We clean small shops at night and in quiet hours, and staff now sweep and mop by hand.
We want a floor cleaning robot that works alone from the docks we already have.

1. It sweeps, vacuums and washes hard, level floors in one pass. The washed strip is at least 270 mm wide.
2. It picks up dust, grit and crumbs up to 5 mm, and holds at least 0.3 L of them.
3. On each automatic fill it takes at least 2 L of clean water. It has room for 2 L of dirty water.
4. It turns on the spot in an aisle 600 mm wide and passes under shelves 350 mm above the floor.
5. Empty, it weighs at most 20 kg.
6. It travels at 0.7 m/s or more and works for 3 hours on a charge.
7. It crosses floor joints and mat edges up to 5 mm high. Floors are wet with detergent.
8. It fits our dock. The two charging pins are 94 mm apart and 80 mm above the floor, and give 4 A. On the centre line, clean water comes in at 100 mm and dirty water leaves at 77 mm. The dock has an infrared beacon.
9. It must not drive off a step or push people. A stop button on top cuts all drives and halts it within 0.3 m.
10. A cleaner can empty it, and take out the part that washes the floor for rinsing, without tools.
11. We need 2,000 a year. The works cost is at most €1,200 each without the dock, with tooling spread over five years.

**Design reasoning**

**A body that turns in a 600 mm aisle**

Turning on the spot calls for two driven wheels near the middle. A rectangular body 420 x 392 mm has its corners 287 mm from the centre. It sweeps 574 mm and leaves 13 mm a side. I choose a drum of 210 mm radius with a flat on each side. With the axle 6 mm ahead of centre, its farthest hard point is 216 mm away, so the body sweeps 432 mm. Only the soft side brushes reach further, to about 541 mm.

Casters stand fore and aft. The lidar needs a free view over the lid, so it is the highest point, at 300 mm.

**Litter first, then water**

Two side brushes throw litter inward to a suction mouth ahead of the washing roller. A mouth as wide as the roller, 303 x 8 mm, would pass 11.5 L/s at only 4.7 m/s. At 136 x 8 mm the same air moves at 10.6 m/s, so the mouth is narrow and the brushes feed it. It is also the narrowest place in its funnel. A 45 W fan draws the air up a duct into a dust box with a pleated filter.

For washing, a dragged pad is simpler, but it carries its dirt along. A microfibre roller of 64 mm can be wrung on every turn. A bar on its aluminium hood runs 3 mm deep in the pile. A scraper leads the water into a sewage box, and a pump lifts it to the waste tank.

**Where 2 L of water sits**

Tanks ahead of and behind the axle would move 2 kg some 200 mm during a shift, and change the load on the wheels. Instead the clean tank wraps round the waste tank and the dust box, so the water moves only some 30 mm.

- Clean water up to the level sensor: 317 cm² x 6.85 cm + 207 cm² x 1.75 cm = 2.5 L.
- Waste water up to its sensor: 254 cm² x 9.05 cm = 2.3 L.

The main boards stand ahead of a steel bulkhead sealed with foam. Two drains let spilt water out.

**Drive and grip on a wet floor**

Full, the robot weighs about 20 kg. The roller drags with 25 N x 0.8 = 20 N, rolling takes 200 N x 0.03 = 6 N, and 0.5 m/s² takes 10 N. That is 36 N, or 18 N x 0.048 m = 0.86 N m a wheel. The gear motors give 1.5 N m, and at 160 rpm the 96 mm wheels run 0.8 m/s.

Wheels fixed to the chassis would lose grip when a caster climbs an edge. Each wheel therefore sits on an arm of glass-filled nylon, pivoted 70 mm ahead, under a soft spring: 34 mm x 1.03 N/mm = 35 N. The drive force acts 48 mm below the pivot and adds 18 x 48/70 = 12 N to the wheel load. Grip then needs a friction of 18/47 = 0.38. Astern the same lever takes 12 N away, which is the price of this layout. With the roller down, backing needs 18/23 = 0.78, too much on a wet floor. The roller must lift first, as before any turn on the spot, where one wheel runs astern: 8 N a wheel on 29.5 N of load then needs 0.27. Two 6001 bearings carry each stainless axle.

**A roller that floats and lifts**

A fixed roller would lose pressure as the cloth wears. The carrier slides on two hardened pins in ball bushes, and its weight and two light springs press with about 25 N.

A worm motor turns a cam of 8.5 mm throw to lift it. At the top this takes about 17 N of weight and 14 N of spring, so at most 31 N x 8.5 mm = 0.26 N m of the motor's 1 N m. The worm holds the height without power.

The roller motor gives 0.8 N m through a toothed belt. Floor drag takes 20 N x 0.032 m = 0.64 N m. The wringing bar has the remaining 0.16 N m, which is tight and must be tested.

**Energy within 20 kg**

The mean load is about 120 W, or at least 133 W with the roller at 0.8 N m and 450 rpm, which takes 38 W at the shaft alone and not 25 W. A lithium iron phosphate pack of 25.6 V and 15 Ah holds 384 Wh and weighs 3 kg. Lead-acid at 35 Wh/kg would weigh 11 kg and bring the robot to 25 kg.

**Stopping before steps and people**

Cameras see the floor from 0.45 m on. At 0.8 m/s and 1.5 m/s² the robot stops in 0.21 m. With the roller up this needs a friction of 12/26.8 = 0.45, doubtful on a wet floor, so the speed must then drop. Where the cameras see nothing, and astern, it runs at 0.25 m/s and stops in 21 mm. Ahead, the four cliff sensors at nose and flanks lead the trailing caster and the wheels by at least 24 mm. Astern, the two at the tail lead the caster by 25 mm, but none covers the wheels' tracks. Just after a change of direction, until a caster has swung round, its lead is only 3 to 5 mm. Two more cliff sensors must therefore sit behind the axle, in the 28 mm between tyre and skirt, as roller and belt drive fill the tracks further back. Blind and astern, the speed must drop to 0.15 m/s, which stops in 7.5 mm, and until the casters have swung round to 0.05 m/s, which stops in 0.8 mm.

The bumper floats on four spigots and yields at 6 to 8 N. It is a sensor, not a buffer. The stop key opens both a relay and a transistor in the rail of wheels, brushes, roller, lift, fan and pumps, and the wheels then brake on a resistor.

**What 2,000 a year pays for**

Injection moulds pay at this volume, so chassis, shells, tanks and boxes are moulded in PC-ABS, ABS and PP. The chassis takes in duct, battery bay and screw posts that a folded steel tray would need as extra pieces. Tall walls get 0.6° of draft, and slides form the side openings.

Stamping dies don't pay within the cost aim. Brackets, plates, bulkhead and stiffener are cut by laser, and bent where needed, from three main gauges. The hood is a sawn extrusion, and pins and axles are turned. Wheel and roller motors share one 36 mm frame, and the brush motors are plain brushed ones.

Two large mouldings never shrink quite alike. The skirt is therefore located only at its rear lugs, by a round hole of 9.3 mm and a slot of 9.3 x 11 mm on 9 mm spigots. The front holes are 11 mm and float. This keeps the dock panel in place.

**Hoses and leads**

Clean water runs in 4 x 6 mm hose, waste in 6 x 8 mm. The harness climbs through three collars in the tank seat, with slack at the wheel arms and the carrier. No two sockets on the drive board are alike.

**Building and servicing it**

1. Sockets, casters, sensors and brush motors go on the chassis, then the wheel modules.
2. The carrier is hung from below. Its spindle bearings are pressed so that no force passes through the balls.
3. Stiffener with lift motor, cradle, mouth and pumps follow, then skirt and bumper.
4. Hoses are tied from above before the upper body closes over them.
5. The head with bulkhead and boards is lowered in and plugged up through a front hatch.
6. Battery, brushes, sewage box, dust box and tanks go in last.

Tanks and boxes lift or pull out by hand. The roller comes out to the right, behind an end plate held by a catch and a quarter-turn lock.

**Check against the brief**

The changes called for in this text are not in the model below yet. Every miss below holds up its release.

1. Washed width: met, 303 mm.
2. Litter: 5 mm passes the 6.5 mm gap under the front lip and the 8 mm slot. Capacity is met, with 0.37 L behind the inlet chimney alone. A 5 mm stone grain rises only in some 18 m/s of air, so coarse grit is missed until mouth, duct and chimney are narrower. Pick-up is to be tested.
3. Water: met, 2.5 L clean and 2.3 L dirty. At the full feed of 80 mL/min, 2.5 L lasts 31 minutes, so a long shift includes refills.
4. Aisle and shelf: met, 541 mm over the tufts and 300 mm high.
5. Mass: about 17 kg by estimate, to be weighed.
6. Speed: met, 0.8 m/s. Run time: missed, at most 384/133 = 2.9 h. The roller must slow down or the battery grow, and the mean load be measured.
7. Edges of 5 mm: the lowest fixed metal, the cradle, stands 10.8 mm up. With the roller down, the end plate is only 5 mm up, so the roller must lift first. Climbing on 36 mm casters is to be tested. Screwed ABS and PC-ABS must be tried in the buyer's detergent.
8. Dock: met on all positions, 94, 80, 100 and 77 mm, and for 4 A by the 5 A fuse. The buyer must still name beacon code and voltage.
9. Steps: missed until the cliff sensors and speeds are changed. Pushing: missed, as the bumper gives 1.2 mm after it trips and even 0.15 m/s takes 7.5 mm. It needs more stroke, and the tail a bumper. People, stopping and the point where the cliff sensors trip: to be tested. I expect 0.2 m after the stop key. The cliff margin of 3 mm leaves little time to react, and astern the wheels' tracks are unguarded.
10. Tools: met for tanks, dust box and sewage box. Missed for the roller, whose flush lock needs a coin. Its knob must get a raised grip for fingers.
11. Cost: not costed, to be done before release. Laser-cut sheet, shared motor frames and brushed brush motors serve it.

Trade-offs and open points:

- There is no holding brake, so on a ramp a stopped robot creeps. It must be kept to level floors, which are all that the brief asks for.
- Grip on wet floors is unproven, above all astern. It must be measured, and the wheel springs given more preload to suit.
- Some mouldings keep steep shut-offs and sharp inside corners. Loaded corners must be rounded.
- Each line laser has two barrels 60 mm apart in holes with 0.1 mm of play. One must become a slot.
- The dust filter fills its height exactly, so a tall one would hold the lid up. The lid's rib must be shortened and tipped with foam, so that no dust passes over the filter.

design.py (build123d, millimetres) builds the pieces and their assembly, and ends with product, the parts list, where each made piece names the folder of its shop programs. Its other words: bodies: what moves as one, the first standing still; joins: how the copies of a body hold; joints: a tree, each at 0 in the pose drawn; stops: copies that meet at the end of a range; couples: gears, screws, belts and cables; followers: pushed along until they touch; rolls: how it runs on the floor; springs: their two ends; cables: drawn only; order: each copy with the way it comes from, and how far; show: about six seconds of the product at work; along: threaded on before the wire is fixed; carries: the load of its use; yearly: how many are made in a year; spec: the ratings, loads, sizes and flows of such a product; drives: what moves each axis; tools: tool points with their payload. Part 1 of 4:

FILE: design.py
"""Floor cleaning robot: it sweeps, vacuums and washes. x forward, y left, z up; the origin is on the floor under the drum's centre."""

import math
from functools import cache

from build123d import *


SIDES = (-1, 1)  # right, left
WALL = 2.5  # shells
THIN = 2  # small mouldings
THICK = 3  # chassis, seat, waste tank
TANK_WALL = 3.5
DRAFT = 0.6  # tall walls
SEAM = 0.6  # between shells that come apart
FAR = 300  # beyond the robot

# Base band: skirt and bumper
BASE_R, BASE_W = 210, 196  # radius and half width over the flats, at the lower edge
BLEND_CENTRE = 90  # the blends between arc and flat have their centres on this circle
BASE_Z, BASE_TOP = 28, 133
LEDGE_Z = 130  # the upper body stands here
LEDGE_R, LEDGE_W = 188, 176  # inner edge of the band's flange
TAIL_RISE, TAIL_RISE_X = 14.5, (-130, -206)  # the lower edge climbs toward the tail
HATCHWAY_X, HATCHWAY_TOP = (-136, -37), 120  # opening for roller and sewage box
WINDOW = (-34, -4, 56, 98)  # wall sensor's window: x and z
PANEL_W, PANEL_Z = 149, (55, 126)  # dock panel
MULLION_X, MULLION_Y, PANEL_SCREW_Z = -181.5, 80, (64, 112)
CONTACT_Y, CONTACT_Z, CONTACT_X = 47, 80, -194
FILL_PORT, DRAIN_PORT, PORT_X = (100, 17), (77, 24), -200  # height and diameter
LENS_W, LENS_Z = 34, (110.5, 122.5)
BUMPER_X, BUMPER_TRAVEL = 9, 5
BUMPER_PLAY, BUMPER_FLOAT = 0.3, 5.25  # it gives way to either side as well
TRIM_Z, TRIM_STEP_X = (51, 38.5), (83, 100)

# Upper body, tank, lid and deck
DRUM_R, DRUM_W = 199, 187  # at the tank's top
SEAT_Z, SEAT_BOSS_Z = LEDGE_Z + THICK, LEDGE_Z - 6
TANK_Z, TANK_SHOULDER, TANK_TOP = 138.5, 156, 248
TANK_STEP = 15  # its foot stands back inside the seat
TANK_CORNER = 32
SEAM_X = 59  # between tank and front shell, rim and deck, lid and deck
RIM_R, RIM_W, RIM_TOP = 200, 188, 259
TRENCH_R, TRENCH_W = 173, 158.5
LID_R, LID_W, LID_Z, TOP = 167, 155, 257, 282
BEVEL = 7
SHELL_TOP = 272
RAMP_LOW, RAMP_HIGH = (73, 88), (69, 86)  # where the shell's edge and the deck's band climb
SCOOP_X, SCOOP_W, SCOOP_DEPTH = (-100, -32), 87, 9
RECESS_W, RECESS_Z = 35, (138, 152.5)  # finger recess under the tank
VENT_H, VENT_SPLIT = 2.6, 50  # angles count from the tail; two slides of the mould meet at VENT_SPLIT
VENTS = {149.5: [(22, 36.5), (39.5, 65.5), (69, 93)], 142.75: [(16, 30.5), (33.5, 96)], 136: [(27.5, 42.5), (45.5, 59), (62.5, 100)]}
SLOT_ANGLE, SLOT_W, SLOT_Z = 51, 22, (152, 241)  # line lasers
CAMERA_W, CAMERA_Z = 34, (236, 258)
HATCH_W, HATCH_Z, HATCH_POST_X = 122, (143, 228), (140, 144.5)  # behind it the harness is plugged in and the fuse changed
HATCH_SCREWS = [(s * 114, 186) for s in SIDES]
LIDAR_X, LIDAR_D, LIDAR_TOP = 110, 46, 300
COLLAR, COLLAR_H = 62, 7
STOP_AT, STOP_SIZE, STOP_TRAVEL = (105, 70), (18, 26), 2.5
START_AT, START_D = (115, -63), 16
NOTCH_X, NOTCH_W, NOTCH_R = -135, 120, 50  # the clean tank wraps round the waste tank and the dust box
HINGE_X, HINGE_Y, HINGE_Z, HINGE_W, LID_ANGLE = 44, 134, 276, 13, 100
PEDESTAL_X, PEDESTAL_Z = (14, 36), 263  # they carry the hinges, and leave the way free for the waste tank
CLEAN_BAIL, CLEAN_BAIL_Z = (-68, 262), (252, 256.5)  # pivot over the middle of the full tank with its lid open; the bail folded astern
WASTE_BAIL, WASTE_BAIL_X = (-44, 264.5), (20, 30)  # pivot; the grip folded forward
BAIL_PIN, BAIL_EYE, BAIL_PLAY = (3, 8), 4, 0.4
TANK_RIBS = [((-90, s * 140), (38, s * 140)) for s in SIDES] + [((-150, -74), (-150, 16)), ((-150, 48), (-150, 74))]  # the clean tank stands on them
TANK_FEET, FOOT_H = [(x, s * y) for s in SIDES for x, y in ((-148, 88), (34, 155))], 4  # a tank that is put down stands clear of its valves
WASTE_FEET = [(-122, -58), (-124, 14), (22, -95), (22, 30)]
TANK_PIP, WASTE_PIP = (-162, 0), (-40, -32)  # where the melt enters
LID_PADS = [(-156, s * 55) for s in SIDES]
PLUG_AT, PLUG_D = (-20, -137), 22
BOX_TOP, WASTE, DUST = 258, (-113, 49, 42), (54.5, NOTCH_W - 2.5, 10)  # right side, left side and front of waste tank and dust box
OUTLET_AT, FILL_AT = (-117, -125), (-153, 33)  # valves of the clean tank
WASTE_IN_AT, WASTE_OUT_AT = (-109, 30), (-80, -81)
VALVE_D, SOCKET_D, BARB_Z, SOCKET_TOP = 12, 14, 107, SEAT_Z + 2
NOZZLE_D, NOZZLE_TOP = 7.6, 143  # of a socket: it opens the tank's valve
CLEAN_BARB, WASTE_BARB = 5, 7  # for hose 4 x 6 and 6 x 8
VALVE_WASHER, VALVE_THREAD = (16, 1.5, 1.2), 3  # diameter, thick and squeezed; thread under the tank
FOAM, FOAM_GAP, LID_SKIRT = 3, 2, 5  # the sealing strip and the gap that it fills
AIR_AT, AIR_SIZE = (-33, 86), (14, 36)  # way from the duct into the dust box
FLUE_TOP, CHIMNEY_TOP = 168, 228  # on the seat and in the dust box
FAN_Y, FAN_Z, FAN_D, FAN_PITCH = 86, 205, 62, 36

# Bulkhead and electronics
BULKHEAD_X, BULKHEAD_T, BULKHEAD_W, SHELF_Z = 63, 2.28, 176, 258
DAM_X, DAM_TOP, WING_Y, WING_TOP, DAM_FOAM = (69.3, 73.1), 144, 167, 247, 6  # the bulkhead seals on a dam and two wings of the upper body
COLLAR_TOP, DRAINS = SEAT_Z + 8, [(4, s * 171) for s in SIDES]  # spilt water leaves outside the wheels
BULKHEAD_SCREWS = [(51, s * y) for s in SIDES for y in (124, 160)]
DECK_SCREWS = [(x, s * y) for s in SIDES for x, y in ((98, 112), (148, 48))]
LIDAR_HOLES = [(i * 18, j * 18) for i in SIDES for j in SIDES]
CAMERA_X, CAMERA_PITCH = 178, 44
PCB, STANDOFF, STANDOFF_D = 1.6, 8, 4.2
DRIVE_BOARD, DRIVE_BOARD_AT = (150, 100), (-50, 195)
COMPUTER, COMPUTER_AT = (85, 56), (84, 176)
BUTTON_BOARD = (30, 48)
DOCK_BOARD, DOCK_BOARD_X, DOCK_BOARD_Z = (84, 15), -195, 118
BOARD_MARGIN = 4.5
CABLE_WAYS = [(108, s * 104) for s in SIDES]
BATTERY_WAY, BATTERY_SOCKET_D = (110, 0), 16
LEVEL_SENSORS, FAN_LEAD = [(-138, 228), (34, 232)], 10  # clean and waste tank are full
GROMMET_D, WEB_GROMMETS, SHELF_GROMMETS = 12, LEVEL_SENSORS + [(FAN_Y, FAN_Z + FAN_LEAD)], [(LIDAR_X, 0), (138, 80), START_AT]

PLUGS = {  # middles of the drive board's sockets; no two are alike, so that no plug fits another's
    "battery": (-58, -43), "dock": (-45, -42), "right wheel": (-25, -42), "left wheel": (3, -42), "roller": (27, -42), "fan": (47, -42),
    "right loads": (12, -31), "left loads": (38, -31), "lift": (57, -31), "right sensors": (-24, 44), "levels": (4, 44), "left sensors": (30, 44),
    "start": (-55, 34), "buttons": (63, 20), "computer": (63, 6),
}
SENSED = ("nose cliff", "flank cliff", "tail cliff", "drop", "bumper")  # on each side
LOOMS = {  # leads that share a plug
    "dock": ["left contact", "right contact"], "right loads": ["right brush", "clean pump", "drain valve"], "left loads": ["waste pump", "left brush"], "lift": ["lift motor", "lift home"],
    "right sensors": [*[f"right {name}" for name in SENSED], "wall", "beacon"], "levels": ["clean level", "waste level"], "left sensors": [f"left {name}" for name in SENSED],
}
DOCK_PLUG = -16  # along the dock board
BUTTON_PLUG = (-1, 17)

# Chassis
FLOOR_Z, PLATFORM_Z, ROOF_Z = 26, 48, 120
FLOOR_TOP, PLATFORM_TOP, ROOF_TOP = FLOOR_Z + THICK, PLATFORM_Z + THICK, ROOF_Z + THICK
FLOOR_R, FLOOR_W, FLOOR_RIM = 202, 188, 8
TUNNEL_X, TUNNEL_W = (-135, -44), 131
DUCT_X, DUCT_W, DUCT_MIDDLE = (-41, -28), 70.5, -34.5
DUCT_KNEE, DUCT_RAMP = (-10, 50), [(80, 53), (105, 92)]  # y and z where the roof steepens, and of the ramp under the flue
INLET, MOUTH_Z = (8, 136), 14  # the narrowest place, so that nothing jams behind it; 11.5 L/s pass it and the duct at 10 m/s or more
LIP, LIP_GAPS = (140, 19.5, 2), (0.5, 6.5)  # the rear lip wipes the floor, the air sweeps in under the front one
TROUGH_X, TROUGH_W, TROUGH_Z = (-15.5, 28), 95, 17.5
BAY_X, BAY_W = (34, 137), 77
BATTERY = (102, 146, 91)
POST_D, SPIGOT_D = 17, 9
BUMPER_POSTS = [(x, s * y) for s in SIDES for x, y in ((80, 160), (156, 90))]
SKIRT_POSTS = [(x, s * y) for s in SIDES for x, y in ((-29.5, 121), (-150, 108))]
SKIRT_PLAY, SKIRT_FLOAT = 0.3, 2  # of a lug on its spigot: where it locates the skirt, and where it takes up uneven shrinkage
TRAY_SCREWS = [(x, s * y) for s in SIDES for x, y in ((62, 86), (146, 52))]
TOWERS, ROOF_SCREWS = [(46, s * 91) for s in SIDES], [(-50, s * 40) for s in SIDES]
MOUTH_SCREWS = [(DUCT_MIDDLE, s * 75.5) for s in SIDES]
CRADLE_SCREWS = [(-146, y) for y in (-124, 0, 124)]
# from 0.45 m on; where they see none, and astern, the robot runs at 0.25 m/s, from which it stops in 21 mm.
CLIFFS = [(x, s * y, z) for s in SIDES for x, y, z in ((186, 47, FLOOR_TOP), (30, 178, FLOOR_TOP), (-192.5, 33, PLATFORM_TOP))]
CLIFF_D, CLIFF_H = 12, 10
PUMPS, PUMP_D, SADDLE_D = [(-158, s * 80) for s in SIDES], 27, 33
DRAIN_AT, DRAIN_D, DRAIN_BARBS = (-155, -46), 20, (104, 82)  # heights of inlet and outlet
SWITCH_ANGLE, SWITCH_R, SWITCH_Z, SWITCH_PITCH = 40, 193.9, 37.5, 9.5
BUFFER_R, BUFFER_W = 203.45, 16  # the bumper lands right under each switch, 1.2 mm after that has tripped
BUMPER_SPRING_Y, BUMPER_SPRING_X, BUMPER_SPRING_D, SPRING_BRIDGE = 28, (174, 204), 8, (180, 188)
SPEAKER_AT = (115, 99)
SEAT_LAND = 2  # straight length of a moulded seat
TIGHT, REAMED = 0.08, 0.03  # a moulded or a reamed seat is this much under what is pressed into it
BORED = 0.04  # a bearing's seat in plastics, likewise
GLUE = 0.1  # play of a glued seat
PILOT = {2.2: 1.9, 2.9: 2.3, 3.5: 2.8}  # for thread-forming screws
CLEAR = {2.2: 2.5, 2.9: 3.3, 3: 3.4, 3.5: 3.9, 4: 4.5, 5: 5.5}

# Running gear
WHEEL_X, WHEEL_Y, WHEEL_D, WHEEL_W = 6, 135, 96, 30  # WHEEL_Y: its inner face
AXLE_Z, HUB_D, TREADS = WHEEL_D / 2, 88, 36
MOTOR_Y, MOTOR_D, MOTOR_L, MOTOR_PCD, MOTOR_PILOT = 100, 36, 92, 28, 22
PLATE_T, STEEL, STRIP = 3.04, 2.28, 1.21  # sheet gauges
ARM_Y, ARM_L, ARM_W, ARM_SCREW = MOTOR_Y + PLATE_T, 70, 22, 16.5
ARM_BEARINGS, BARREL_L = (16, 30), 38  # from the arm's inner face
ARM_RANGE, STOP_R = (-10, 6.5), 20
PIVOT_X, PIN_D, SLEEVE_D, MAGNET_X = WHEEL_X + ARM_L, 6, 9, 33
BRACKET_W, BRACKET_SCREW_X, BRACKET_Y = ARM_W + 0.6, (60, 84), ARM_Y + ARM_W / 2
PIN_GRIP, PIN_HEAD, PIN_END = BRACKET_W + 2 * STEEL + 0.2, (9, 1.5), 1.5
CLIP_GROOVE = (5, 0.75)  # DIN 6799 5
AXLE_D, AXLE_L, AXLE_FLATS, AXLE_FLAT_L = 12, 52, 10, 16
AXLE_COLLAR, AXLE_BORE, AXLE_TAP, AXLE_SET = (17, 13.5), (8, 16), 12, 7
HUB_SEAT = (ARM_Y + BARREL_L - WHEEL_Y, 23)  # where bearing and washer hold the hub
HORN, SPRING_TOP = 26, ROOF_TOP - THIN  # seats of the wheel spring
CASTERS, CASTER_D, CASTER_TRAIL = (-178, 170), 36, 11
CASTER_HOLES = [(i * 12, j * 15) for i in SIDES for j in SIDES]

# Side brushes
BRUSH_AT, BRUSH_MOTOR_TURN, BRUSH_OFFSET, BRUSH_PCD = (116, 146), 52, 7, 31
BRUSH_TOP, BRUSH_SEAT, BRUSH_HUB, FINGER_W, FINGER_BOW = 23, 15.5, 25, 7.6, 8
BRUSH_SHAFT = FLOOR_TOP - BRUSH_SEAT - WALL
TUFT_ROOT, TUFT_TIP = (52, 257, 9), (85, 224, 2.5)  # radius, angle, height; the floor bends the tips up, and they pass clear of the tyre
HUB_FLATS, HUB_FLANGE = 12, (17, 1.5)  # metal hub: its hexagon drives the soft brush
TUFT_D, TUFT_DEPTH, FINGER_STEP = 5, 8, 22
FINGERS = [group + k * FINGER_STEP for group in (0, 180) for k in range(3)]  # the second group

# Roller and its carrier; places on the carrier count from the roller's axis
ROLLER_X, ROLLER_D = -80, 64
ROLLER_Z = ROLLER_D / 2
LIFT, OVERTRAVEL = (-5, 12), 1  # the upper stop lies beyond the cam's stroke
CAP_Y, CAP_DEPTH, END_PLATE_T = -170, 10, 3
EDGE_BLEND = 1.6  # of the cap and the sewage grip
HOOD_Y, HOOD_L = CAP_Y + CAP_DEPTH + STEEL, 300
DRIVE_Y = HOOD_Y + HOOD_L
HOOD_R, HOOD_TOP, SHELF_T, SHELF_BACK = 35.5, 38, 5, -53.5
SHELF_TOP = ROLLER_Z + HOOD_TOP
PORTS = [(-27.5, 32), (27, 32.8)]  # screw ports of the hood
CAP_X, CAP_Z, LEDGE = (-34.5, 31.5), (37, 81), (36, 52.3)
END_PLATE_X, END_PLATE_Z, END_PLATE_STEP = (-35, 33), (-27, 73), (9.5, 48.5)
DISH_D, DISH_DEPTH, PIP_D = 40, 7.5, 13
KNOB_AT, KNOB_D, KNOB_CUP, KNOB_DEPTH = (-16, 49), 23, 27, 7.5
CATCH_X, CATCH_W, CATCH_Z, CATCH_TRAVEL = 19.5, 9, (57, 76), 3
CATCH_SPRING_X, CATCH_SPRING_Z = 10.5, (54, CAP_Z[1] - THIN)
LATCH_AT, LATCH_L, LATCH_NECK = (CATCH_X, 42), 15, (3.5, 8.6, 11.5)  # neck: diameter, from, to
CAP_SCREWS, PEGS = [(-27, 73), (1, 72), (29.5, 44)], [(-28, 65), (3, 44)]
STUD_L, STUD_GRIP, STUD_GROOVE, STUD_PIN = 17.5, 4.5, 7.1, 13.85
STUB_D, STUB_L, STUB_GRIP = 8, 16, 6.5
CORE_D, CORE_BORE, CORE_L, SPLINE_R, SPLINE_W = 50, 45, 303, 19.7, 3
ROLLER_Y, PLUG_L = -161.5, 12  # its right end and the plug in it
BELT_C, BELT_ANGLE, PULLEY_TEETH, PULLEY_D = 57, 80, 24, 22.16  # HTD 3M
BELT_TO = (BELT_C * math.cos(math.radians(BELT_ANGLE)), BELT_C * math.sin(math.radians(BELT_ANGLE)))
BELT_SET = 0.6  # the motor slides so far each way to tighten the belt
HOUSING_D, HOUSING_L, HOUSING_PCD, HOUSING_BORE = 38, 24, 30, 19
HOUSING_SEAT = 21.99  # K7 for the 608 bearings
SPINDLE_D, SPINDLE_L, SPINDLE_COLLAR, SPINDLE_FLAT = 8, 62, (12, 14, 16), 7  # collar: diameter, from, to
SPINDLE_TAP, PULLEY_FLAT_L, PULLEY_Y = 10, 18.5, DRIVE_Y + 3
CUP_NOSE = (16, 14)  # diameter and length: it finds a roller that is 11 mm off centre
COVER_SCREWS, COVER_DEPTH = [(-17, 60), (25, 12)], 24.5
WRINGER, WRINGER_T = (-22.8, 20), 2.6  # nose of the hood's bar, which runs 3 mm deep in the pile
BLADE_TIP, BLADE_ANGLE, BLADE_W, BLADE_HOLE, BLADE_SCREW_Y = (-29.3, 14), 25, 13, 8, (20, 107, 193, 280)
BLADE_GAP, BLADE_SET = 5, 0.7  # the wrung water runs over the blade, between its spacers; it is set to the pile in slots
SPREADER_X, SPREADER_Y, SPREADER_BARB, SPREADER_H = -21, (10, 290), 18, 15  # along the hood
DRIP_X, DRIP_Y, DRIP_D = -19, range(26, 280, 31), 1.2
GUIDE_X, GUIDE_Y, GUIDE_D, GUIDE_HEAD, GUIDE_TAP = -124, 98, 8, (11, 3), 10
BUSH_D, BUSH_L, BUSH_FLANGE, BUSH_PITCH, BUSH_SEAT = 15, 45, (32, 21, 5), 24, 1.9  # ball bush LMHC8L
BUSH_Z = [SHELF_TOP + (BUSH_FLANGE[2] + s * BUSH_L) / 2 for s in SIDES]
BUSH_HOLE = BUSH_D + 0.5  # room to set the two bushes parallel
GUIDE_L, GUIDE_SOCKET = ROOF_Z - BUSH_Z[0] - LIFT[0], ROOF_Z - BUSH_Z[1] - LIFT[1] - OVERTRAVEL
LIFT_X, LIFT_Z, CAM_D, CAM_T, CAM_HUB = -86, 102.5, 30, 6, 9
LIFT_SHAFT, LIFT_FLAT, HOME_R = 14, 11, 19  # at HOME_R a magnet in the cam passes a Hall switch, once a turn
CAM_THROW = (LIFT[1] - LIFT[0]) / 2
CAM_ANGLE = math.degrees(math.asin((-LIFT[0] - CAM_THROW) / CAM_THROW))  # the roller just stands on the floor
YOKE_Z = LIFT_Z - CAM_THROW - LIFT[0] + CAM_D / 2
YOKE_SCREWS = [(-125, s * 6.5) for s in SIDES]
LIFT_HOLES = [(y, s * 9) for y in (8, -25) for s in SIDES]
SEWAGE_X, SEWAGE_Z, SEWAGE_END, SEWAGE_LIP, SEWAGE_SLANT = (-134.5, -115.5), (12, 80), 138, 32.5, 5
SUCTION_AT, SUCTION_D = (sum(SEWAGE_X) / 2, 21.5), 10
HOOK_Y, HOOK_Z = -143, 26  # room for a finger under the box

# Springs: wire, outside diameter, active coils, free length, fitted length
WHEEL_SPRING = (1.5, 19, 8, 81, SPRING_TOP - AXLE_Z - HORN)  # 35 N, and soft: the wheels keep their grip while a caster climbs
CARRIER_SPRING = (1.1, 18, 12, 64, ROOF_Z - SHELF_TOP - BUSH_FLANGE[2])  # 4 N: with the carrier's weight the roller presses with 25 N, and the tail stays down
BUMPER_SPRING = (0.6, BUMPER_SPRING_D, 12, 42, BUMPER_SPRING_X[1] - BUMPER_SPRING_X[0])
CATCH_SPRING = (0.5, 5, 14, 33.5, CATCH_SPRING_Z[1] - CATCH_SPRING_Z[0])  # 3.6 N


# Sketches and features that the pieces share


def slope(degrees):
    return math.tan(math.radians(degrees))


def polar(r, degrees):
    return r * math.cos(math.radians(degrees)), r * math.sin(math.radians(degrees))


def outline(*corners):
    """A polygon through (x, y), or (x, y, r) where the corner is rounded."""
    turning = sum(a[0] * b[1] - b[0] * a[1] for a, b in zip(corners, corners[1:] + corners[:1]))
    with BuildSketch(mode=Mode.PRIVATE) as sketch:
        Polygon(*[c[:2] for c in (corners if turning > 0 else corners[::-1])], align=None)
        for x, y, r in (c for c in corners if len(c) == 3 and c[2] > 0):
            fillet(sketch.vertices().sort_by_distance((x, y, 0))[0], r)
    return sketch.sketch


def rect(x0, x1, y0, y1, r=0):
    return outline((x0, y0, r), (x1, y0, r), (x1, y1, r), (x0, y1, r))


def tile(length, width, r=0, at=(0, 0)):
    return rect(at[0] - length / 2, at[0] + length / 2, at[1] - width / 2, at[1] + width / 2, r)


def discs(d, *places):
    with BuildSketch(mode=Mode.PRIVATE) as sketch:
        with Locations(*(places or [(0, 0)])):
            Circle(d / 2)
    return sketch.sketch


def slot(a, b, width):
    """A slot whose round ends have their centres at a and b."""
    with BuildSketch(mode=Mode.PRIVATE) as sketch:
        SlotCenterPoint(((a[0] + b[0]) / 2, (a[1] + b[1]) / 2), b, width)
    return sketch.sketch


def plan(r, w, blend=None):
    """The drum seen from above: a circle with a flat on each side."""
    with BuildSketch(mode=Mode.PRIVATE) as sketch:
        with Locations(Rot(0, 0, 90)):
            Circle(r)
        Rectangle(2 * FAR, 2 * w, mode=Mode.INTERSECT)
        fillet(sketch.vertices(), blend or r - BLEND_CENTRE)
    return sketch.sketch


def bent_strip(t, *points):
    """The edge view of a sheet of thickness t, bent at the corners of its middle line to an inner radius of t."""
    ways = [(Vector(b) - Vector(a)).normalized() for a, b in zip(points, points[1:])]
    left, right = [], []
    for point, a, b in zip(points, ways[:1] + ways, ways + ways[-1:]):
        shift, turn = Vector(-a.Y - b.Y, a.X + b.X) * (t / 2 / (1 + a.dot(b))), round(a.cross(b).Z)
        for edge, way in ((left, 1), (right, -1)):
            corner = Vector(point) + shift * way
            edge.append((corner.X, corner.Y, abs(turn) * t * (1.5 - way * turn / 2)))
    return outline(*left, *right[::-1])


def prism(sketch, z0, z1, taper=0, at=None, plane=Plane.XY):
    """The sketch extruded from z0 to z1 of the plane. It narrows toward z1 by the taper, and has its true size at z0, or at "at"."""
    way, solids = Vector(0, 0, math.copysign(1, z1 - z0)), []
    for face in sketch.faces():
        solid = Solid.extrude(Pos(0, 0, z0) * face, way * abs(z1 - z0))
        if taper:
            walls = [f for f in solid.faces() if abs(f.normal_at().Z) < 0.5]
            solid = solid.draft(walls, Plane((0, 0, z0 if at is None else at), z_dir=way), taper)
        solids.append(plane * solid)
    return Part(solids)


def across(sketch, y0=-FAR, y1=FAR):
    """A side view, drawn in x and z, extruded along y."""
    return prism(sketch, -y1, -y0, plane=Plane.XZ)


def pad(*args, **sizes):
    add(prism(*args, **sizes))


def pocket(*args, **sizes):
    add(prism(*args, **sizes), mode=Mode.SUBTRACT)


def remove(*solids):
    add(list(solids), mode=Mode.SUBTRACT)


def trim_to(solid):
    add(solid, mode=Mode.INTERSECT)


def turned(*corners):
    """Revolves a section of (radius, z) about the z axis."""
    revolve(Plane.XZ * outline(*corners), Axis.Z)


def bosses(places, screw, z0, z1, depth=None):
    """Screw bosses that stand from z0 to z1, with pilot holes from z1."""
    pad(discs(2 * screw + 0.5, *places), z0, z1, 1)
    pocket(discs(PILOT[screw], *places), z1, z0 if depth is None else z1 - math.copysign(depth, z1 - z0), DRAFT)


def seat(d, mouth, floor, at=(0, 0)):
    """A moulded press seat: a chamfer, a length with draft, and a straight land at the floor."""
    way = math.copysign(1, mouth - floor)
    pocket(discs(d - TIGHT, at), mouth, floor)
    pocket(discs(d - TIGHT, at), mouth, floor + way * SEAT_LAND, 0.7, at=floor + way * SEAT_LAND)
    pocket(discs(d + 0.7, at), mouth, mouth - way * 0.8, 35)


def bearing_seat(d, mouth, floor, bored):
    """It is moulded undersize and with draft, then bored."""
    pocket(discs(d + 0.9), mouth, mouth - math.copysign(1.4, mouth - floor), 35)
    if bored:
        pocket(discs(d - BORED), mouth, floor)
    else:
        pocket(discs(d - 0.5), mouth, floor, 1)


def hexagon(flats):
    return outline(*bolt_circle(flats / math.cos(math.pi / 6), 6, 0))


def d_shape(d, flat):
    """A shaft's section with one flat, toward +x."""
    return discs(d) & rect(-d, flat - d / 2, -d, d)


def corner_holes(size, at=(0, 0)):
    return [(at[0] + i * (size[0] / 2 - BOARD_MARGIN), at[1] + j * (size[1] / 2 - BOARD_MARGIN)) for i in SIDES for j in SIDES]


def bolt_circle(d, count, start=45, at=(0, 0)):
    return [(at[0] + x, at[1] + y) for x, y in (polar(d / 2, start + 360 * k / count) for k in range(count))]


def facing(degrees):
    """An upright plane through the drum's axis whose normal points that way; its y is the height."""
    return Plane((0, 0, 0), x_dir=polar(1, degrees + 90), z_dir=polar(1, degrees))


FORE, AFT = facing(0), facing(180)


def base_drum(inset, z0, z1):
    return prism(plan(BASE_R - inset, BASE_W - inset), z0, z1, DRAFT, at=BASE_Z)


def upper_drum(inset, z0, z1):
    return prism(plan(DRUM_R - inset, DRUM_W - inset), z1, z0, DRAFT, at=TANK_TOP)


# The base band


def band(top, inset=0):
    """Sinks the band's ledge inside a lip and opens its middle."""
    lip = THIN + (BASE_TOP - BASE_Z) * slope(DRAFT)
    pocket(plan(BASE_R - lip, BASE_W - lip), BASE_TOP + 1, top, 2, at=BASE_TOP)
    pocket(plan(LEDGE_R + inset, LEDGE_W + inset), top - WALL - 1, top + 1)


def panel_opening(gap=0):
    return prism(rect(-PANEL_W + gap, PANEL_W - gap, PANEL_Z[0] + gap, PANEL_Z[1] - gap, 14 - gap), FAR, 130, DRAFT, at=BASE_R - 30, plane=AFT)


def side_window(gap=0):
    return rect(WINDOW[0] + gap, WINDOW[1] - gap, WINDOW[2] + gap, WINDOW[3] - gap, 5 - gap)


def window_opening():
    return prism(side_window(), FAR, BASE_W - 6, 1, at=BASE_W - 3, plane=Plane.XZ)


PANEL_SCREWS = [(s * MULLION_Y, z) for s in SIDES for z in PANEL_SCREW_Z]


def mullion(z, face=-1):
    """The x of a mullion's rear (-1) or front (1) face at that height."""
    return MULLION_X + face * (1.8 - (LEDGE_Z - WALL - z) * slope(DRAFT))


def skirt_side(below=False):
    """The skirt's side view, or all that lies under its lower edge."""
    lean = (BASE_TOP - BASE_Z) * slope(DRAFT)
    edge = [(TAIL_RISE_X[1], BASE_Z + TAIL_RISE), (TAIL_RISE_X[0], BASE_Z)]
    if below:
        return across(outline((-FAR, BASE_Z + TAIL_RISE), *edge, (FAR, BASE_Z), (FAR, -FAR), (-FAR, -FAR)))
    return across(outline(*edge, (0, BASE_Z), (-lean, BASE_TOP, 5), (-FAR, BASE_TOP), (-FAR, BASE_Z + TAIL_RISE)))


def make_skirt():
    under, lean = LEDGE_Z - WALL, (BASE_TOP - BASE_Z) * slope(DRAFT)
    back, front = HATCHWAY_X
    with BuildPart() as skirt:
        add(base_drum(0, BASE_Z, BASE_TOP))
        trim_to(skirt_side())
        remove(base_drum(WALL, BASE_Z - 1, under))
        band(LEDGE_Z)
        remove(across(outline((back - lean, BASE_Z - 1), (front + lean, BASE_Z - 1), (front, HATCHWAY_TOP, 12), (back, HATCHWAY_TOP, 16)), -FAR, -100))
        add(prism(rect(front + 0.9, front + 4.5, -FAR, -LEDGE_W - 0.5), under + 1, BASE_Z, DRAFT) & base_drum(1.5, BASE_Z, under + 1))  # return beside the wheel
        pad(rect(front + 1.3, front + 4.1, -LEDGE_W - 2, -TUNNEL_W), under, WHEEL_D - 8, DRAFT)  # splash guard
        remove(panel_opening(), window_opening())
        for x, y in SKIRT_POSTS:  # lugs
            reach = (x, math.copysign(LEDGE_W + 4, y)) if x > back else (x * 1.05, y * 1.05)
            pad(slot((x, y), reach, POST_D - 2), under, LEDGE_Z)
        home, (x, y) = SKIRT_POSTS[1::2]  # a round hole and a slot in the rear lugs locate the skirt; the front lugs float
        locating, give = SPIGOT_D + SKIRT_PLAY, (SKIRT_FLOAT - SKIRT_PLAY) / 2
        pocket(discs(locating, home) + slot((x, y - give), (x, y + give), locating), under, LEDGE_Z)
        pocket(discs(SPIGOT_D + SKIRT_FLOAT, *SKIRT_POSTS[::2]), under, LEDGE_Z)
        for s in SIDES:  # mullions hold the dock panel and prop the rear caster's platform
            pad(rect(mullion(under), mullion(under, 1), s * MULLION_Y - 7, s * MULLION_Y + 7), under, PLATFORM_TOP, DRAFT)
        pocket(discs(CLEAR[2.9], *PANEL_SCREWS), MULLION_X - 3, MULLION_X + 3, plane=FORE)
    return skirt.part


def make_side_window():
    with BuildPart() as window:
        pad(Pos(-WINDOW[0], -WINDOW[2]) * side_window(0.1), 0, THIN)
    return window.part


def lens_outline(gap=0):
    return rect(-LENS_W + gap, LENS_W - gap, LENS_Z[0] + gap, LENS_Z[1] - gap, 4)


DOCK_BOARD_SCREWS = [(s * (DOCK_BOARD[0] / 2 - 3.5), DOCK_BOARD_Z) for s in SIDES]


def make_dock_panel():
    skin = base_drum(0, BASE_Z, BASE_TOP)
    contacts = [(s * CONTACT_Y, CONTACT_Z) for s in SIDES]
    with BuildPart() as panel:
        add(skin & panel_opening(0.3))
        remove(base_drum(WALL, BASE_Z, BASE_TOP))
        for grow, mode in ((WALL, Mode.ADD), (0, Mode.SUBTRACT)):
            wells = [prism(tile(21 + 1.4 * grow, 26 + 1.4 * grow, 4 + grow, at), BASE_R + 2, -CONTACT_X - grow, 20, at=-CONTACT_X - grow, plane=AFT) for at in contacts]
            wells += [prism(discs(d - 2.5 + 1.6 * grow, (0, z)), BASE_R + 2, -PORT_X - grow, 8, at=-PORT_X - grow, plane=AFT) for z, d in (FILL_PORT, DRAIN_PORT)]
            add([well & base_drum(1, BASE_Z, BASE_TOP) for well in wells] if grow else wells, mode=mode)
        for places, end, screw in [([at], mullion(at[1]), 2.9) for at in PANEL_SCREWS] + [(DOCK_BOARD_SCREWS, DOCK_BOARD_X, 2.2)]:
            add(prism(discs(2 * screw + 0.5, *places), BASE_R, -end, 1, at=-end, plane=AFT) & base_drum(1, BASE_Z, BASE_TOP))
            pocket(discs(PILOT[screw], *places), -end, 7.5 - end, plane=AFT)
        pocket(discs(CLEAR[3], *contacts) + discs(VALVE_D, (0, FILL_PORT[0]), (0, DRAIN_PORT[0])), 185, BASE_R, plane=AFT)
        pocket(lens_outline(), BASE_R + 2, BASE_R - 8, 1, at=BASE_R - 3, plane=AFT)
    return panel.part


def make_dock_lens():
    with BuildPart() as lens:
        pad(lens_outline(0.1), BASE_R + 2, BASE_R - 8, 1, at=BASE_R - 3, plane=AFT)
        trim_to(base_drum(-0.3, BASE_Z, BASE_TOP))
        remove(base_drum(WALL - 0.3, BASE_Z, BASE_TOP))
    return lens.part


def make_contact():
    with BuildPart() as contact:
        pad(tile(17, 22, 3) - discs(3), 0, STRIP)
    return contact.part


def bumper_side(inset, top):
    lean = (BASE_TOP - BASE_Z) * slope(DRAFT)
    return across(outline((BUMPER_X + inset, BASE_Z - inset), (FAR, BASE_Z - inset), (FAR, top), (BUMPER_X + inset + lean, top, 3 if inset else 6)))


def bumper_gap(top):
    """The room between the bumper's two return walls."""
    return prism(rect(-20, 30, -LEDGE_W - 5.5, LEDGE_W + 5.5), BASE_Z - 1, top, DRAFT)


def make_bumper():
    top = LEDGE_Z - BUMPER_PLAY
    under, r = top - WALL, SPIGOT_D / 2 + 0.25
    with BuildPart() as bumper:
        add(base_drum(0, BASE_Z, BASE_TOP) & bumper_side(0, BASE_TOP))
        remove(base_drum(WALL, BASE_Z - 1, under) & bumper_side(WALL, under + 1))
        band(top, 4)
        remove(bumper_gap(BASE_TOP))
        for x, y in BUMPER_POSTS:  # it floats on four spigots; the springs centre it in the vees, which turn a blow from the side astern
            out = LEDGE_W + 8 if x < 100 else abs(y) + 14
            add(prism(rect(x - 11, x + 34, *sorted((y - math.copysign(14, y), math.copysign(out, y))), 5), under, top) & base_drum(2, BASE_Z, top))
            pocket(offset(outline((x + 0.25, y), *[(x + 0.25 + BUMPER_FLOAT, y + s * BUMPER_FLOAT) for s in SIDES]), r, mode=Mode.PRIVATE), under, top)
        for y in (-BUMPER_SPRING_Y, BUMPER_SPRING_Y):  # a rib seats each spring, and two hold its end
            cheeks = [(BUMPER_SPRING_X[1] - 3, y + s * (BUMPER_SPRING_D / 2 + 1.2), PLATFORM_TOP + 0.6) for s in SIDES]
            for x, middle, low in [(BUMPER_SPRING_X[1], y, PLATFORM_TOP - 4), *cheeks]:
                rib = prism(rect(x, FAR, middle - 0.7, middle + 0.7), under + 1, low, DRAFT, at=PLATFORM_TOP + 4)
                add(rib & base_drum(1.5, BASE_Z, top))
    return bumper.part


def make_bumper_trim():
    (high, low), (start, end) = TRIM_Z, TRIM_STEP_X
    with BuildPart() as trim:
        add(base_drum(-THIN, BASE_Z, high))
        trim_to(across(outline((BUMPER_X - THIN, BASE_Z), (FAR, BASE_Z), (FAR, low), (end, low, 6), (start, high, 6), (BUMPER_X - THIN + 0.3, high))))
        remove(base_drum(0, BASE_Z - 1, BASE_TOP) & bumper_side(0, BASE_TOP), bumper_gap(BASE_TOP))
    return trim.part


# The upper body


def tank_side(inset, top):
    """What the tank's upper part takes of the side view."""
    x, z = SEAM_X - SEAM - inset, TANK_SHOULDER + inset
    lean = slope(DRAFT)
    return across(outline((-FAR, z), (x - (TANK_TOP - z) * lean, z, TANK_CORNER - inset), (x + (top - TANK_TOP) * lean, top), (-FAR, top)))


def ramp(xs, low, high, inset=0):
    """The side view of all that lies under a step up to the deck."""
    shift = inset * 0.55
    return across(outline((0, 200), (FAR, 200), (FAR, high - inset), (xs[1] + shift, high - inset, 14 - inset), (xs[0] + shift, low - inset, 10 + inset), (0, low - inset)))


def vent_bars(side):
    """The vents of one side: the part that is formed from the tail, and the part that is formed from the flank."""
    split, tail, flank = polar(DRUM_R, 180 - VENT_SPLIT), Sketch(), Sketch()
    for z, spans in VENTS.items():
        for start, end in spans:
            (x0, y0), (x1, y1) = polar(DRUM_R, 180 - start), polar(DRUM_R, 180 - end)
            if start < VENT_SPLIT:
                tail += slot((side * y0, z), (side * (y1 if end < VENT_SPLIT else FAR), z), VENT_H)
            if end > VENT_SPLIT:
                flank += slot((x0 if start > VENT_SPLIT else -FAR, z), (x1, z), VENT_H)
    return prism(tail & rect(-split[1], split[1], 0, FAR), -FAR, -100, plane=FORE), across(flank & rect(split[0], FAR, 0, FAR), side * 130, side * FAR)


def finger_recess():
    return prism(rect(-RECESS_W, RECESS_W, *RECESS_Z, 4), FAR, DRUM_R - 9, 1, at=DRUM_R, plane=AFT)


def laser_slot(side):  # its walls run along y, as the slide draws
    x, half = polar(DRUM_R, SLOT_ANGLE)[0], SLOT_W / 2 * math.sin(math.radians(SLOT_ANGLE))
    return prism(rect(x - half, x + half, *SLOT_Z, 6), -side * FAR, -side * 135, 1, at=-side * polar(DRUM_R, SLOT_ANGLE)[1], plane=Plane.XZ)


def camera_opening(gap=0):
    return prism(rect(-CAMERA_W + gap, CAMERA_W - gap, CAMERA_Z[0] + gap, CAMERA_Z[1] - gap, 6), FAR, DRUM_R - 9, 1, at=DRUM_R - 2, plane=FORE)


def hatch_opening(gap=0):
    return prism(rect(-HATCH_W + gap, HATCH_W - gap, HATCH_Z[0] + gap, HATCH_Z[1] - gap, 8 - gap), FAR, HATCH_POST_X[1] + 1, 1, at=DRUM_R - 40, plane=FORE)


def insert_holes():
    return prism(discs(4, *HATCH_SCREWS), FAR, HATCH_POST_X[0] - 1, plane=FORE)


SOCKETS = [OUTLET_AT, FILL_AT, WASTE_IN_AT, WASTE_OUT_AT]
SEAT_PIP = (-5, 0)  # where the melt enters
GUIDES = [(GUIDE_X, s * GUIDE_Y) for s in SIDES]


def air_way(grow):
    return tile(AIR_SIZE[0] + 2 * grow, AIR_SIZE[1] + 2 * grow, 1.5 + grow, AIR_AT)


def flue(grow, z0, z1):
    return prism(air_way(grow), z0, z1, DRAFT, at=LEDGE_Z)


def make_upper_body():
    with BuildPart() as body:
        add(upper_drum(0, LEDGE_Z, SHELL_TOP))
        remove(upper_drum(THICK, SEAT_Z, TOP), tank_side(-0.3, TOP))
        trim_to(ramp(RAMP_LOW, TANK_TOP, SHELL_TOP) + prism(rect(-FAR, 1, -FAR, FAR), 0, TANK_TOP) + prism(tile(2 * FAR, 2 * FAR), 0, 201))
        remove(*[bars - upper_drum(THICK + 1, LEDGE_Z, TANK_TOP) for s in SIDES for bars in vent_bars(s)])
        remove(finger_recess(), laser_slot(-1), laser_slot(1), camera_opening(), hatch_opening())
        back = prism(discs(2 * DRUM_R + 4) - discs(2 * DRUM_R - 27), SEAT_Z, TANK_SHOULDER - 1, DRAFT) & prism(rect(-FAR, 0, -RECESS_W - 4, RECESS_W + 4), SEAT_Z, TANK_SHOULDER, DRAFT)
        hollow = prism(discs(2 * DRUM_R + 9) - discs(2 * DRUM_R - 22.5), TANK_SHOULDER, SEAT_Z, DRAFT) & prism(rect(-FAR, 0, -RECESS_W - 2, RECESS_W + 2), TANK_SHOULDER, SEAT_Z, DRAFT)
        add((back - hollow) & upper_drum(1.5, LEDGE_Z, TANK_TOP))  # back of the finger recess
        for x in (-93, -5, 35):  # ribs that the boxes stand on
            pad(rect(x - 1, x + 1, -NOTCH_W + 12, NOTCH_W - 22), SEAT_Z, TANK_Z, 1)
        for ends in TANK_RIBS:
            pad(slot(*ends, THIN), SEAT_Z, TANK_Z, 1)
        add(flue(THIN, SEAT_Z, FLUE_TOP))  # it holds the dust box against the fan's gasket
        remove(flue(0, LEDGE_Z, FLUE_TOP))
        pad(discs(SOCKET_D + 5, *SOCKETS), SEAT_Z, SOCKET_TOP, 1)
        pocket(discs(SOCKET_D, *SOCKETS), LEDGE_Z, SOCKET_TOP)  # it goes on over the sockets, when their hoses are tied
        pocket(discs(10, *GUIDES) + slot(*YOKE_SCREWS, 10), LEDGE_Z, SEAT_Z)  # a key reaches the carrier's screws, and drips run off
        bosses(BULKHEAD_SCREWS, 3.5, LEDGE_Z, SEAT_BOSS_Z, SEAT_Z - SEAT_BOSS_Z)
        pad(discs(5, SEAT_PIP), LEDGE_Z, SEAT_BOSS_Z, 3)
        wings = prism(rect(*DAM_X, -FAR, FAR), SEAT_Z, WING_TOP, DRAFT) - prism(rect(0, FAR, -WING_Y, WING_Y), WING_TOP, DAM_TOP, DRAFT, at=DAM_TOP)
        add(wings & upper_drum(1.5, LEDGE_Z, TANK_TOP))
        for y, z in HATCH_SCREWS:  # ribbed posts
            pad(rect(*HATCH_POST_X, y - 5.5, y + 5.5) + tile(10, 1.8, at=(HATCH_POST_X[0] - 3, y - math.copysign(4.6, y))), SEAT_Z, z + 6, DRAFT, at=z - 5)
        remove(insert_holes())
        collars, ways = (discs(18 + 2 * grow, BATTERY_WAY) + [tile(36 + 2 * grow, 26 + 2 * grow, 6 + grow, at) for at in CABLE_WAYS] for grow in (THIN + 0.2, 0))
        pad(collars, SEAT_Z, COLLAR_TOP, 1)
        pocket(ways, COLLAR_TOP, LEDGE_Z, 1, at=LEDGE_Z)
        pocket(discs(CLEAR[3.5], *BUMPER_POSTS, *SKIRT_POSTS) + discs(6, *DRAINS), LEDGE_Z, SEAT_Z)
    return body.part


def make_front_hatch():
    seat_x = HATCH_POST_X[1]
    with BuildPart() as hatch:
        add((hatch_opening(0.3) & upper_drum(0, LEDGE_Z, TOP)) - upper_drum(THICK, LEDGE_Z, TOP))
        add(prism(discs(10.6, *HATCH_SCREWS), DRUM_R, seat_x, 1, at=seat_x, plane=FORE) & upper_drum(1.5, LEDGE_Z, TOP))
        pocket(discs(6.6, *HATCH_SCREWS), DRUM_R, seat_x + THIN, 1, at=seat_x + THIN, plane=FORE)
        pocket(discs(CLEAR[3], *HATCH_SCREWS), seat_x, seat_x + THIN, plane=FORE)
    return hatch.part


BEZEL_R, LASER_D = DRUM_R - 9, 9  # floor of the bezel; the barrels of the laser and of its camera
LASER_EYES = [(0, s * 30) for s in SIDES]


def make_laser_bezel():
    """It lies behind the slot. Built about the drum's axis, its mouth toward +x."""
    size, middle = (SLOT_W + 4, SLOT_Z[1] - SLOT_Z[0] + 1), (0, sum(SLOT_Z) / 2)
    with BuildPart() as bezel:
        pad(tile(size[0] + 2 * THIN, size[1] + 2 * THIN, 7 + THIN, middle), DRUM_R, BEZEL_R - THIN, 2, plane=FORE)
        trim_to(upper_drum(THICK, LEDGE_Z, TOP))
        pocket(tile(*size, 7, middle), DRUM_R, BEZEL_R, 2, plane=FORE)
        pocket(Pos(*middle) * discs(LASER_D + GLUE, *LASER_EYES), BEZEL_R, BEZEL_R - THIN, plane=FORE)
    return bezel.part


def make_camera_window():
    with BuildPart() as window:
        add(camera_opening(0.1) & upper_drum(0, LEDGE_Z, TOP))
        remove(upper_drum(WALL, LEDGE_Z, TOP))
    return window.part

def bevelled(sketch, z0, z1, size):
    """A drafted block with a bevel round its top."""
    block = prism(sketch, z0, z1, 1, at=z1 - size).solid()
    return block.chamfer(size, None, block.faces().sort_by(Axis.Z)[-1].edges())


def deck_body(inset):
    """The deck as a solid, or with an inset the room under it."""
    size, low = BEVEL - 0.6 * inset, TANK_TOP - 8
    drum = prism(plan(RIM_R - inset, RIM_W - inset), low, TOP + 5, DRAFT, at=RIM_TOP) & prism(rect(20, FAR, -FAR, FAR), low, TOP + 5)
    stepped = (drum & ramp(RAMP_HIGH, RIM_TOP, TOP, inset)).solid()
    edges = [e for e in stepped.edges() if e.bounding_box().min.Z > RIM_TOP - 4 and e.center().X > 21 and (e.center().X > 100 or abs(e.center().Y) > 150)]
    middle = bevelled(rect(20, 112, inset - LID_W, LID_W - inset), low, TOP - inset, size)
    return (stepped.chamfer(size, None, edges) + middle) & prism(rect(SEAM_X + SEAM + inset, FAR, -FAR, FAR), low, TOP + 1, DRAFT, at=TANK_TOP)


STEM_TOP = SHELF_Z + STANDOFF + PCB + 12.5  # of the stop switch


def make_deck():
    under, ledge = TOP - WALL, STEM_TOP - STOP_TRAVEL - 0.5
    with BuildPart() as deck:
        add(deck_body(0))
        remove(deck_body(WALL), ramp(RAMP_LOW, TANK_TOP, SHELL_TOP))
        lip = prism(discs(2 * DRUM_R - 6.6) - discs(2 * DRUM_R - 10.6), under + 1, SHELL_TOP - 4, 1, at=SHELL_TOP) & prism(rect(125, FAR, -FAR, FAR), under + 1, SHELL_TOP - 4, 1)
        add(lip & deck_body(1))  # it centres the deck in the shell
        bosses(DECK_SCREWS, 3.5, under, SHELF_Z + BULKHEAD_T, 16)
        pocket(tile(COLLAR + 0.4, COLLAR + 0.4, 14.2, (LIDAR_X, 0)), TOP, TOP - 0.5)
        pocket(tile(52, 52, 8, (LIDAR_X, 0)) + discs(START_D + 0.2, START_AT), under, TOP)
        pad(tile(STOP_SIZE[0] + 4, STOP_SIZE[1] + 4, 5, STOP_AT), under, ledge - 1.6, 1)  # the well's ledge takes a blow on the stop key
        pocket(tile(STOP_SIZE[0] + 0.7, STOP_SIZE[1] + 0.7, 3.3, STOP_AT), TOP, ledge, 1)
        pocket(tile(STOP_SIZE[0] - 5, STOP_SIZE[1] - 5, 1, STOP_AT), ledge, ledge - 1.6)
    return deck.part


def make_lidar_collar():
    with BuildPart() as collar:
        add(bevelled(tile(COLLAR - 0.1, COLLAR - 0.1, 14), -0.5, COLLAR_H, 5))
        remove(bevelled(tile(COLLAR - 2 * THIN, COLLAR - 2 * THIN, 12), -1, COLLAR_H - THIN, 3.8))
        pocket(discs(LIDAR_D + 1.6), 0, COLLAR_H)
    return collar.part


def make_stop_key():
    """z = 0 is the top of the switch's stem."""
    top = TOP + 3 - STEM_TOP
    with BuildPart() as key:
        pad(tile(*STOP_SIZE, 3), 0, top, 1)
        fillet(key.faces().sort_by(Axis.Z)[-1].edges(), 1)
        pocket(tile(STOP_SIZE[0] - 3.2, STOP_SIZE[1] - 3.2, 1.4), 0, top - 1.6, 1)
        pad(discs(7), top - 1.6, -1.7, 1)
        pocket(tile(3.3 - TIGHT, 3.3 - TIGHT), -1.7, 0)
        pocket(discs(2.6), 0, top - 1.6, 1)
    return key.part


def scoop(grow):
    (back, front), floor = SCOOP_X, TOP - SCOOP_DEPTH - grow
    side = across(outline((front + 10, floor), (front + 10, TOP + 2), (back - 10, TOP + 2), (back - 10, TOP + 1.7 - grow), (front - 16, floor, 60)))
    return prism(rect(back - 6 - grow, front + grow, -SCOOP_W - grow, SCOOP_W + grow, 7 + grow), TOP + 1, floor - 1, 5, at=TOP) & side


LEAF_SCREWS = [(x, s * HINGE_Y + HINGE_W / 2) for s in SIDES for x in (24.5, 32.5)]  # of the hinges' moving leaves
LEAF_Z = 272


def make_lid():
    under = TOP - WALL
    with BuildPart() as lid:
        add(bevelled(plan(LID_R, LID_W, 40), LID_Z, TOP, BEVEL))
        room = bevelled(plan(LID_R - WALL, LID_W - WALL, 40 - WALL), LID_Z - 1, under, BEVEL - 1.5)
        remove(room - scoop(WALL), scoop(0))
        pocket(rect(SEAM_X - SEAM, FAR, -FAR, FAR), TOP + 1, LID_Z - 1, DRAFT, at=TOP)
        for y in (-45, 45):  # ribs
            pad(rect(SCOOP_X[1] + 1, 12, y - 0.8, y + 0.8), under, under - 6, 1)
        pad(rect(10.4, 12, -120, 120), under, under - 6, 1)
        bosses(LEAF_SCREWS, 2.9, under, LEAF_Z, 8)
    return lid.part


# Tanks and dust box


def notch(grow=0, front=FAR):
    return outline((NOTCH_X - grow, -NOTCH_W - grow, NOTCH_R + grow), (front, -NOTCH_W - grow), (front, NOTCH_W + grow), (NOTCH_X - grow, NOTCH_W + grow, NOTCH_R + grow))


def tank_body(inset, top):
    floor = TANK_Z + inset
    foot = upper_drum(TANK_STEP + inset, floor, top) & prism(rect(-FAR, SEAM_X - SEAM - inset, -FAR, FAR), top, floor, DRAFT, at=TANK_TOP)
    return (upper_drum(inset, floor, top) & tank_side(inset, top)) + foot - prism(notch(inset), floor - 1, top + 1, DRAFT, at=TANK_TOP)


def feet(places, pip):
    pad(discs(6.6, pip) + [tile(2.4, 14, 1, at) for at in places], TANK_Z, TANK_Z - FOOT_H, 2)


def lug(pivot, ys, foot):
    """An eye of a bail, or a lug for one, that stands on z = foot; its hole is drilled."""
    (x, z), r = pivot, 4.5
    side = outline((x - r - 0.5, foot), (x + r + 0.5, foot), (x + r, z + r, r - 0.5), (x - r, z + r, r - 0.5))
    return prism(rect(x - 9, x + 9, *ys), foot, z + r, 1) & across(side)


def pin_hole(pivot, d):
    return across(discs(d, pivot))


def make_clean_tank():
    with BuildPart() as tank:
        add(tank_body(0, TANK_TOP))
        remove(tank_body(TANK_WALL, TANK_TOP + 1))
        pocket(discs(VALVE_D + 0.2, OUTLET_AT, FILL_AT), TANK_Z, TANK_Z + TANK_WALL)
        feet(TANK_FEET, TANK_PIP)
    return tank.part


BLOCK_SCREWS = [(x, s * HINGE_Y - HINGE_W / 2) for s in SIDES for x in (20.5, 27.5)]  # of the hinges' fixed blocks
RIM_LUGS = (NOTCH_W + 0.5, NOTCH_W + 3.5)  # of the bail


def make_tank_rim(drilled=True):
    plate = TANK_TOP + WALL
    end = lambda inset: prism(rect(-FAR, SEAM_X - SEAM - inset, -FAR, FAR), TANK_TOP - 1, TOP, DRAFT, at=TANK_TOP)
    with BuildPart() as rim:
        add(bevelled(plan(RIM_R, RIM_W), TANK_TOP, RIM_TOP, BEVEL) & end(0))
        pocket(plan(TRENCH_R, TRENCH_W, 45), TOP, plate, 2, at=RIM_TOP)
        channel = bevelled(plan(RIM_R - WALL, RIM_W - WALL), TANK_TOP - 1, RIM_TOP - WALL, BEVEL - 1.5) & end(WALL)
        remove(channel - prism(plan(TRENCH_R + WALL, TRENCH_W + WALL, 45 + WALL), TOP, TANK_TOP - 2, 2, at=RIM_TOP))
        pocket(notch(), TANK_TOP, plate)
        tongue = prism(notch(TANK_WALL + 2.2), TANK_TOP, TANK_TOP - 3, 1) - prism(notch(TANK_WALL + 0.2), TANK_TOP - 3, TANK_TOP, 1, at=TANK_TOP)
        add(tongue & prism(rect(-FAR, 0, -FAR, FAR), TANK_TOP, TANK_TOP - 3, 1))  # it locates the tank for welding
        for s in SIDES:
            pedestal = (PEDESTAL_X[1] - PEDESTAL_X[0], 2 * HINGE_W + 1)
            pad(tile(*pedestal, 4, (sum(PEDESTAL_X) / 2, s * HINGE_Y)), plate, PEDESTAL_Z, 1)
            pocket(tile(pedestal[0] - 2 * WALL, pedestal[1] - 2 * WALL, 1.5, (sum(PEDESTAL_X) / 2, s * HINGE_Y)), TANK_TOP, PEDESTAL_Z - WALL, 1, at=plate)
            add(lug(CLEAN_BAIL, [s * y for y in RIM_LUGS], plate))
            pad(tile(14, THIN, 0.9, (NOTCH_X - 8, s * 30)), plate, CLEAN_BAIL_Z[0])  # the folded bail lies on it
        pocket(discs(CLEAR[3], *BLOCK_SCREWS), plate, PEDESTAL_Z)
        if drilled:
            remove(pin_hole(CLEAN_BAIL, BAIL_PIN[0] + 0.2))
        pad(discs(4, *LID_PADS), plate, LID_Z, 1)
        pocket(discs(PLUG_D, PLUG_AT), TANK_TOP, plate)
    return rim.part


def clean_bail_plan(inset=0):
    inner, end = RIM_LUGS[1] + BAIL_PLAY + inset, CLEAN_BAIL[0] + 4.5 - 5 * inset
    outer = inner + 8.5 - 2 * inset
    back = NOTCH_X - 15 + inset
    return outline((back, -outer, 70 - inset), (end, -outer), (end, outer), (back, outer, 70 - inset)) - rect(NOTCH_X - 1 - inset, FAR, -inner, inner, 52 + inset)


CLEAN_EYES = [(s * (RIM_LUGS[1] + BAIL_PLAY), s * (RIM_LUGS[1] + BAIL_PLAY + BAIL_EYE)) for s in SIDES]


def make_clean_bail(drilled=True):
    """It lies folded round the waste tank and the dust box, and swings up over them."""
    low, high = CLEAN_BAIL_Z
    with BuildPart() as bail:
        pad(clean_bail_plan(), low, high, 1)
        pocket(clean_bail_plan(WALL), low, high - WALL, 2)
        for ys in CLEAN_EYES:
            add(lug(CLEAN_BAIL, ys, low) & prism(clean_bail_plan(), low, TOP, 1))
        if drilled:
            remove(pin_hole(CLEAN_BAIL, BAIL_PIN[0] - REAMED))
    return bail.part


def make_fill_plug():
    """Its bead catches under the rim's plate, and its tab peels it out; the tank breathes through its middle."""
    r, tab = PLUG_D / 2, (20, 0)
    with BuildPart() as plug:
        turned((0.75, 0.5), (r - 2.5, 0.5), (r - 2.2, -6), (r - 0.6, -6), (r + 0.5, -WALL - 0.8), (r + 0.12, -WALL), (r + 0.15, 0), (r + 2.5, 0), (r + 2.3, 3), (0.75, 3))
        pad(slot((r + 5, 0), tab, 12), 0, 3, 3)
        pad(tile(3, 9, 1, tab), 3, 16, 2)
    return plug.part


def box_outline(y0, y1, front, inset=0):
    """The waste tank's or the dust box's share of the notch, at their top."""
    x, r, small = NOTCH_X + 2.5 + inset, NOTCH_R - 2.5 - inset, max(7 - inset, 1.5)
    radii = (r, small) if y0 < 0 else (small, r)
    return outline((x, y0 + inset, radii[0]), (front - inset, y0 + inset, small), (front - inset, y1 - inset, small), (x, y1 - inset, radii[1]))


WASTE_FRONT, DUST_FRONT = WASTE[2], DUST[2]
FILTER_X = (-16.5, -0.5)


def open_box(sizes):
    pad(box_outline(*sizes), BOX_TOP, TANK_Z, DRAFT)
    pocket(box_outline(*sizes, THICK), BOX_TOP, TANK_Z + THICK, DRAFT)


def box_lid(sizes):
    """z = 0 lies on the box's rim."""
    pad(box_outline(*sizes), 0, THICK, 2)
    pad(box_outline(*sizes, THICK + FOAM_GAP) - box_outline(*sizes, THICK + FOAM_GAP + THIN), 0, -LID_SKIRT, 2)


WASTE_LUGS = [(y, y - s * THICK) for s, y in zip(SIDES, WASTE)]
WASTE_EYES = [(y + s * BAIL_PLAY, y + s * (BAIL_PLAY + BAIL_EYE)) for s, y in zip(SIDES, WASTE)]


def make_waste_tank(drilled=True):
    with BuildPart() as tank:
        open_box(WASTE)
        pocket(discs(VALVE_D + 0.2, WASTE_IN_AT, WASTE_OUT_AT), TANK_Z, TANK_Z + THICK)
        feet(WASTE_FEET, WASTE_PIP)
        for ys in WASTE_LUGS:
            add(lug(WASTE_BAIL, ys, BOX_TOP))
        if drilled:
            remove(pin_hole(WASTE_BAIL, BAIL_PIN[0] + 0.2))
    return tank.part


def make_waste_lid():
    with BuildPart() as lid:
        box_lid(WASTE)
        pad(tile(24, 10, 3, (-70, WASTE[0])), 0, THICK, 2)  # a thumb peels it off here
        pocket(discs(3, (-20, 0)), 0, THICK)  # breather
        pocket(Sketch() + [tile(12, 2 * THICK + 2.4, 1, (WASTE_BAIL[0], y)) for y in WASTE[:2]], THICK, 0, 2, at=0)  # for the tank's lugs
    return lid.part


def nail_room():
    """Under the middle of the waste tank's grip."""
    low = BOX_TOP + THICK
    return prism(tile(10, 60, 2, (WASTE_BAIL_X[1], sum(WASTE[:2]) / 2)), low, low + 3.5, 2)


def make_waste_bail(drilled=True):
    """It lies folded on the tank's lid."""
    (back, front), ((right, outer_right), (left, outer_left)), low = WASTE_BAIL_X, WASTE_EYES, BOX_TOP + THICK
    end, high = WASTE_BAIL[0] - 4.5, 2 * WASTE_BAIL[1] - low
    with BuildPart() as bail:
        pad(outline((end, outer_right), (front, outer_right, 12), (front, outer_left, 12), (end, outer_left)) - rect(-FAR, back, right, left, 2), low, high, 1)
        pocket(rect(back + WALL, front - WALL, right, left, 2), low, high - WALL, 2)
        remove(nail_room())
        if drilled:
            remove(pin_hole(WASTE_BAIL, BAIL_PIN[0] - REAMED))
    return bail.part


def fan_opening():
    return prism(discs(36, (FAN_Y, FAN_Z)), 80, DUST_FRONT - 4.5, 1, at=DUST_FRONT, plane=FORE)


def make_dust_box():
    floor, bore = TANK_Z + THICK, THIN + 0.15
    with BuildPart() as box:
        open_box(DUST)
        add(flue(bore + THIN, floor, CHIMNEY_TOP))
        remove(flue(bore, TANK_Z, CHIMNEY_TOP))
        pocket(air_way(bore + 0.7), TANK_Z, TANK_Z + 1.5, 35)
        guides = [tile(3.4, 13, at=(x, y)) for x in (FILTER_X[0] - 1.8, FILTER_X[1] + 1.8) for y in DUST[:2]]  # for the filter
        add(prism(Sketch() + guides, floor, BOX_TOP - 12, DRAFT) & prism(box_outline(*DUST, 1), BOX_TOP, TANK_Z, DRAFT))
        pad(rect(DUST_FRONT - 2, DUST_FRONT + 14, FAN_Y - 20, FAN_Y + 20, 1.5), BOX_TOP, BOX_TOP - THICK, 2)  # two fingers lift the box by it
        remove(fan_opening())
    return box.part


def make_dust_lid():
    with BuildPart() as lid:
        box_lid(DUST)
        pad(tile(50, THIN, 0.9, (-55, FAN_Y)), THICK, 11, 1)  # grip
        middle, inset = sum(FILTER_X) / 2, THICK + FOAM_GAP + 1
        pad(rect(middle - 1, middle + 1, DUST[0] + inset, DUST[1] - inset), 0, -LID_SKIRT, 2)  # it closes the way over the filter
    return lid.part
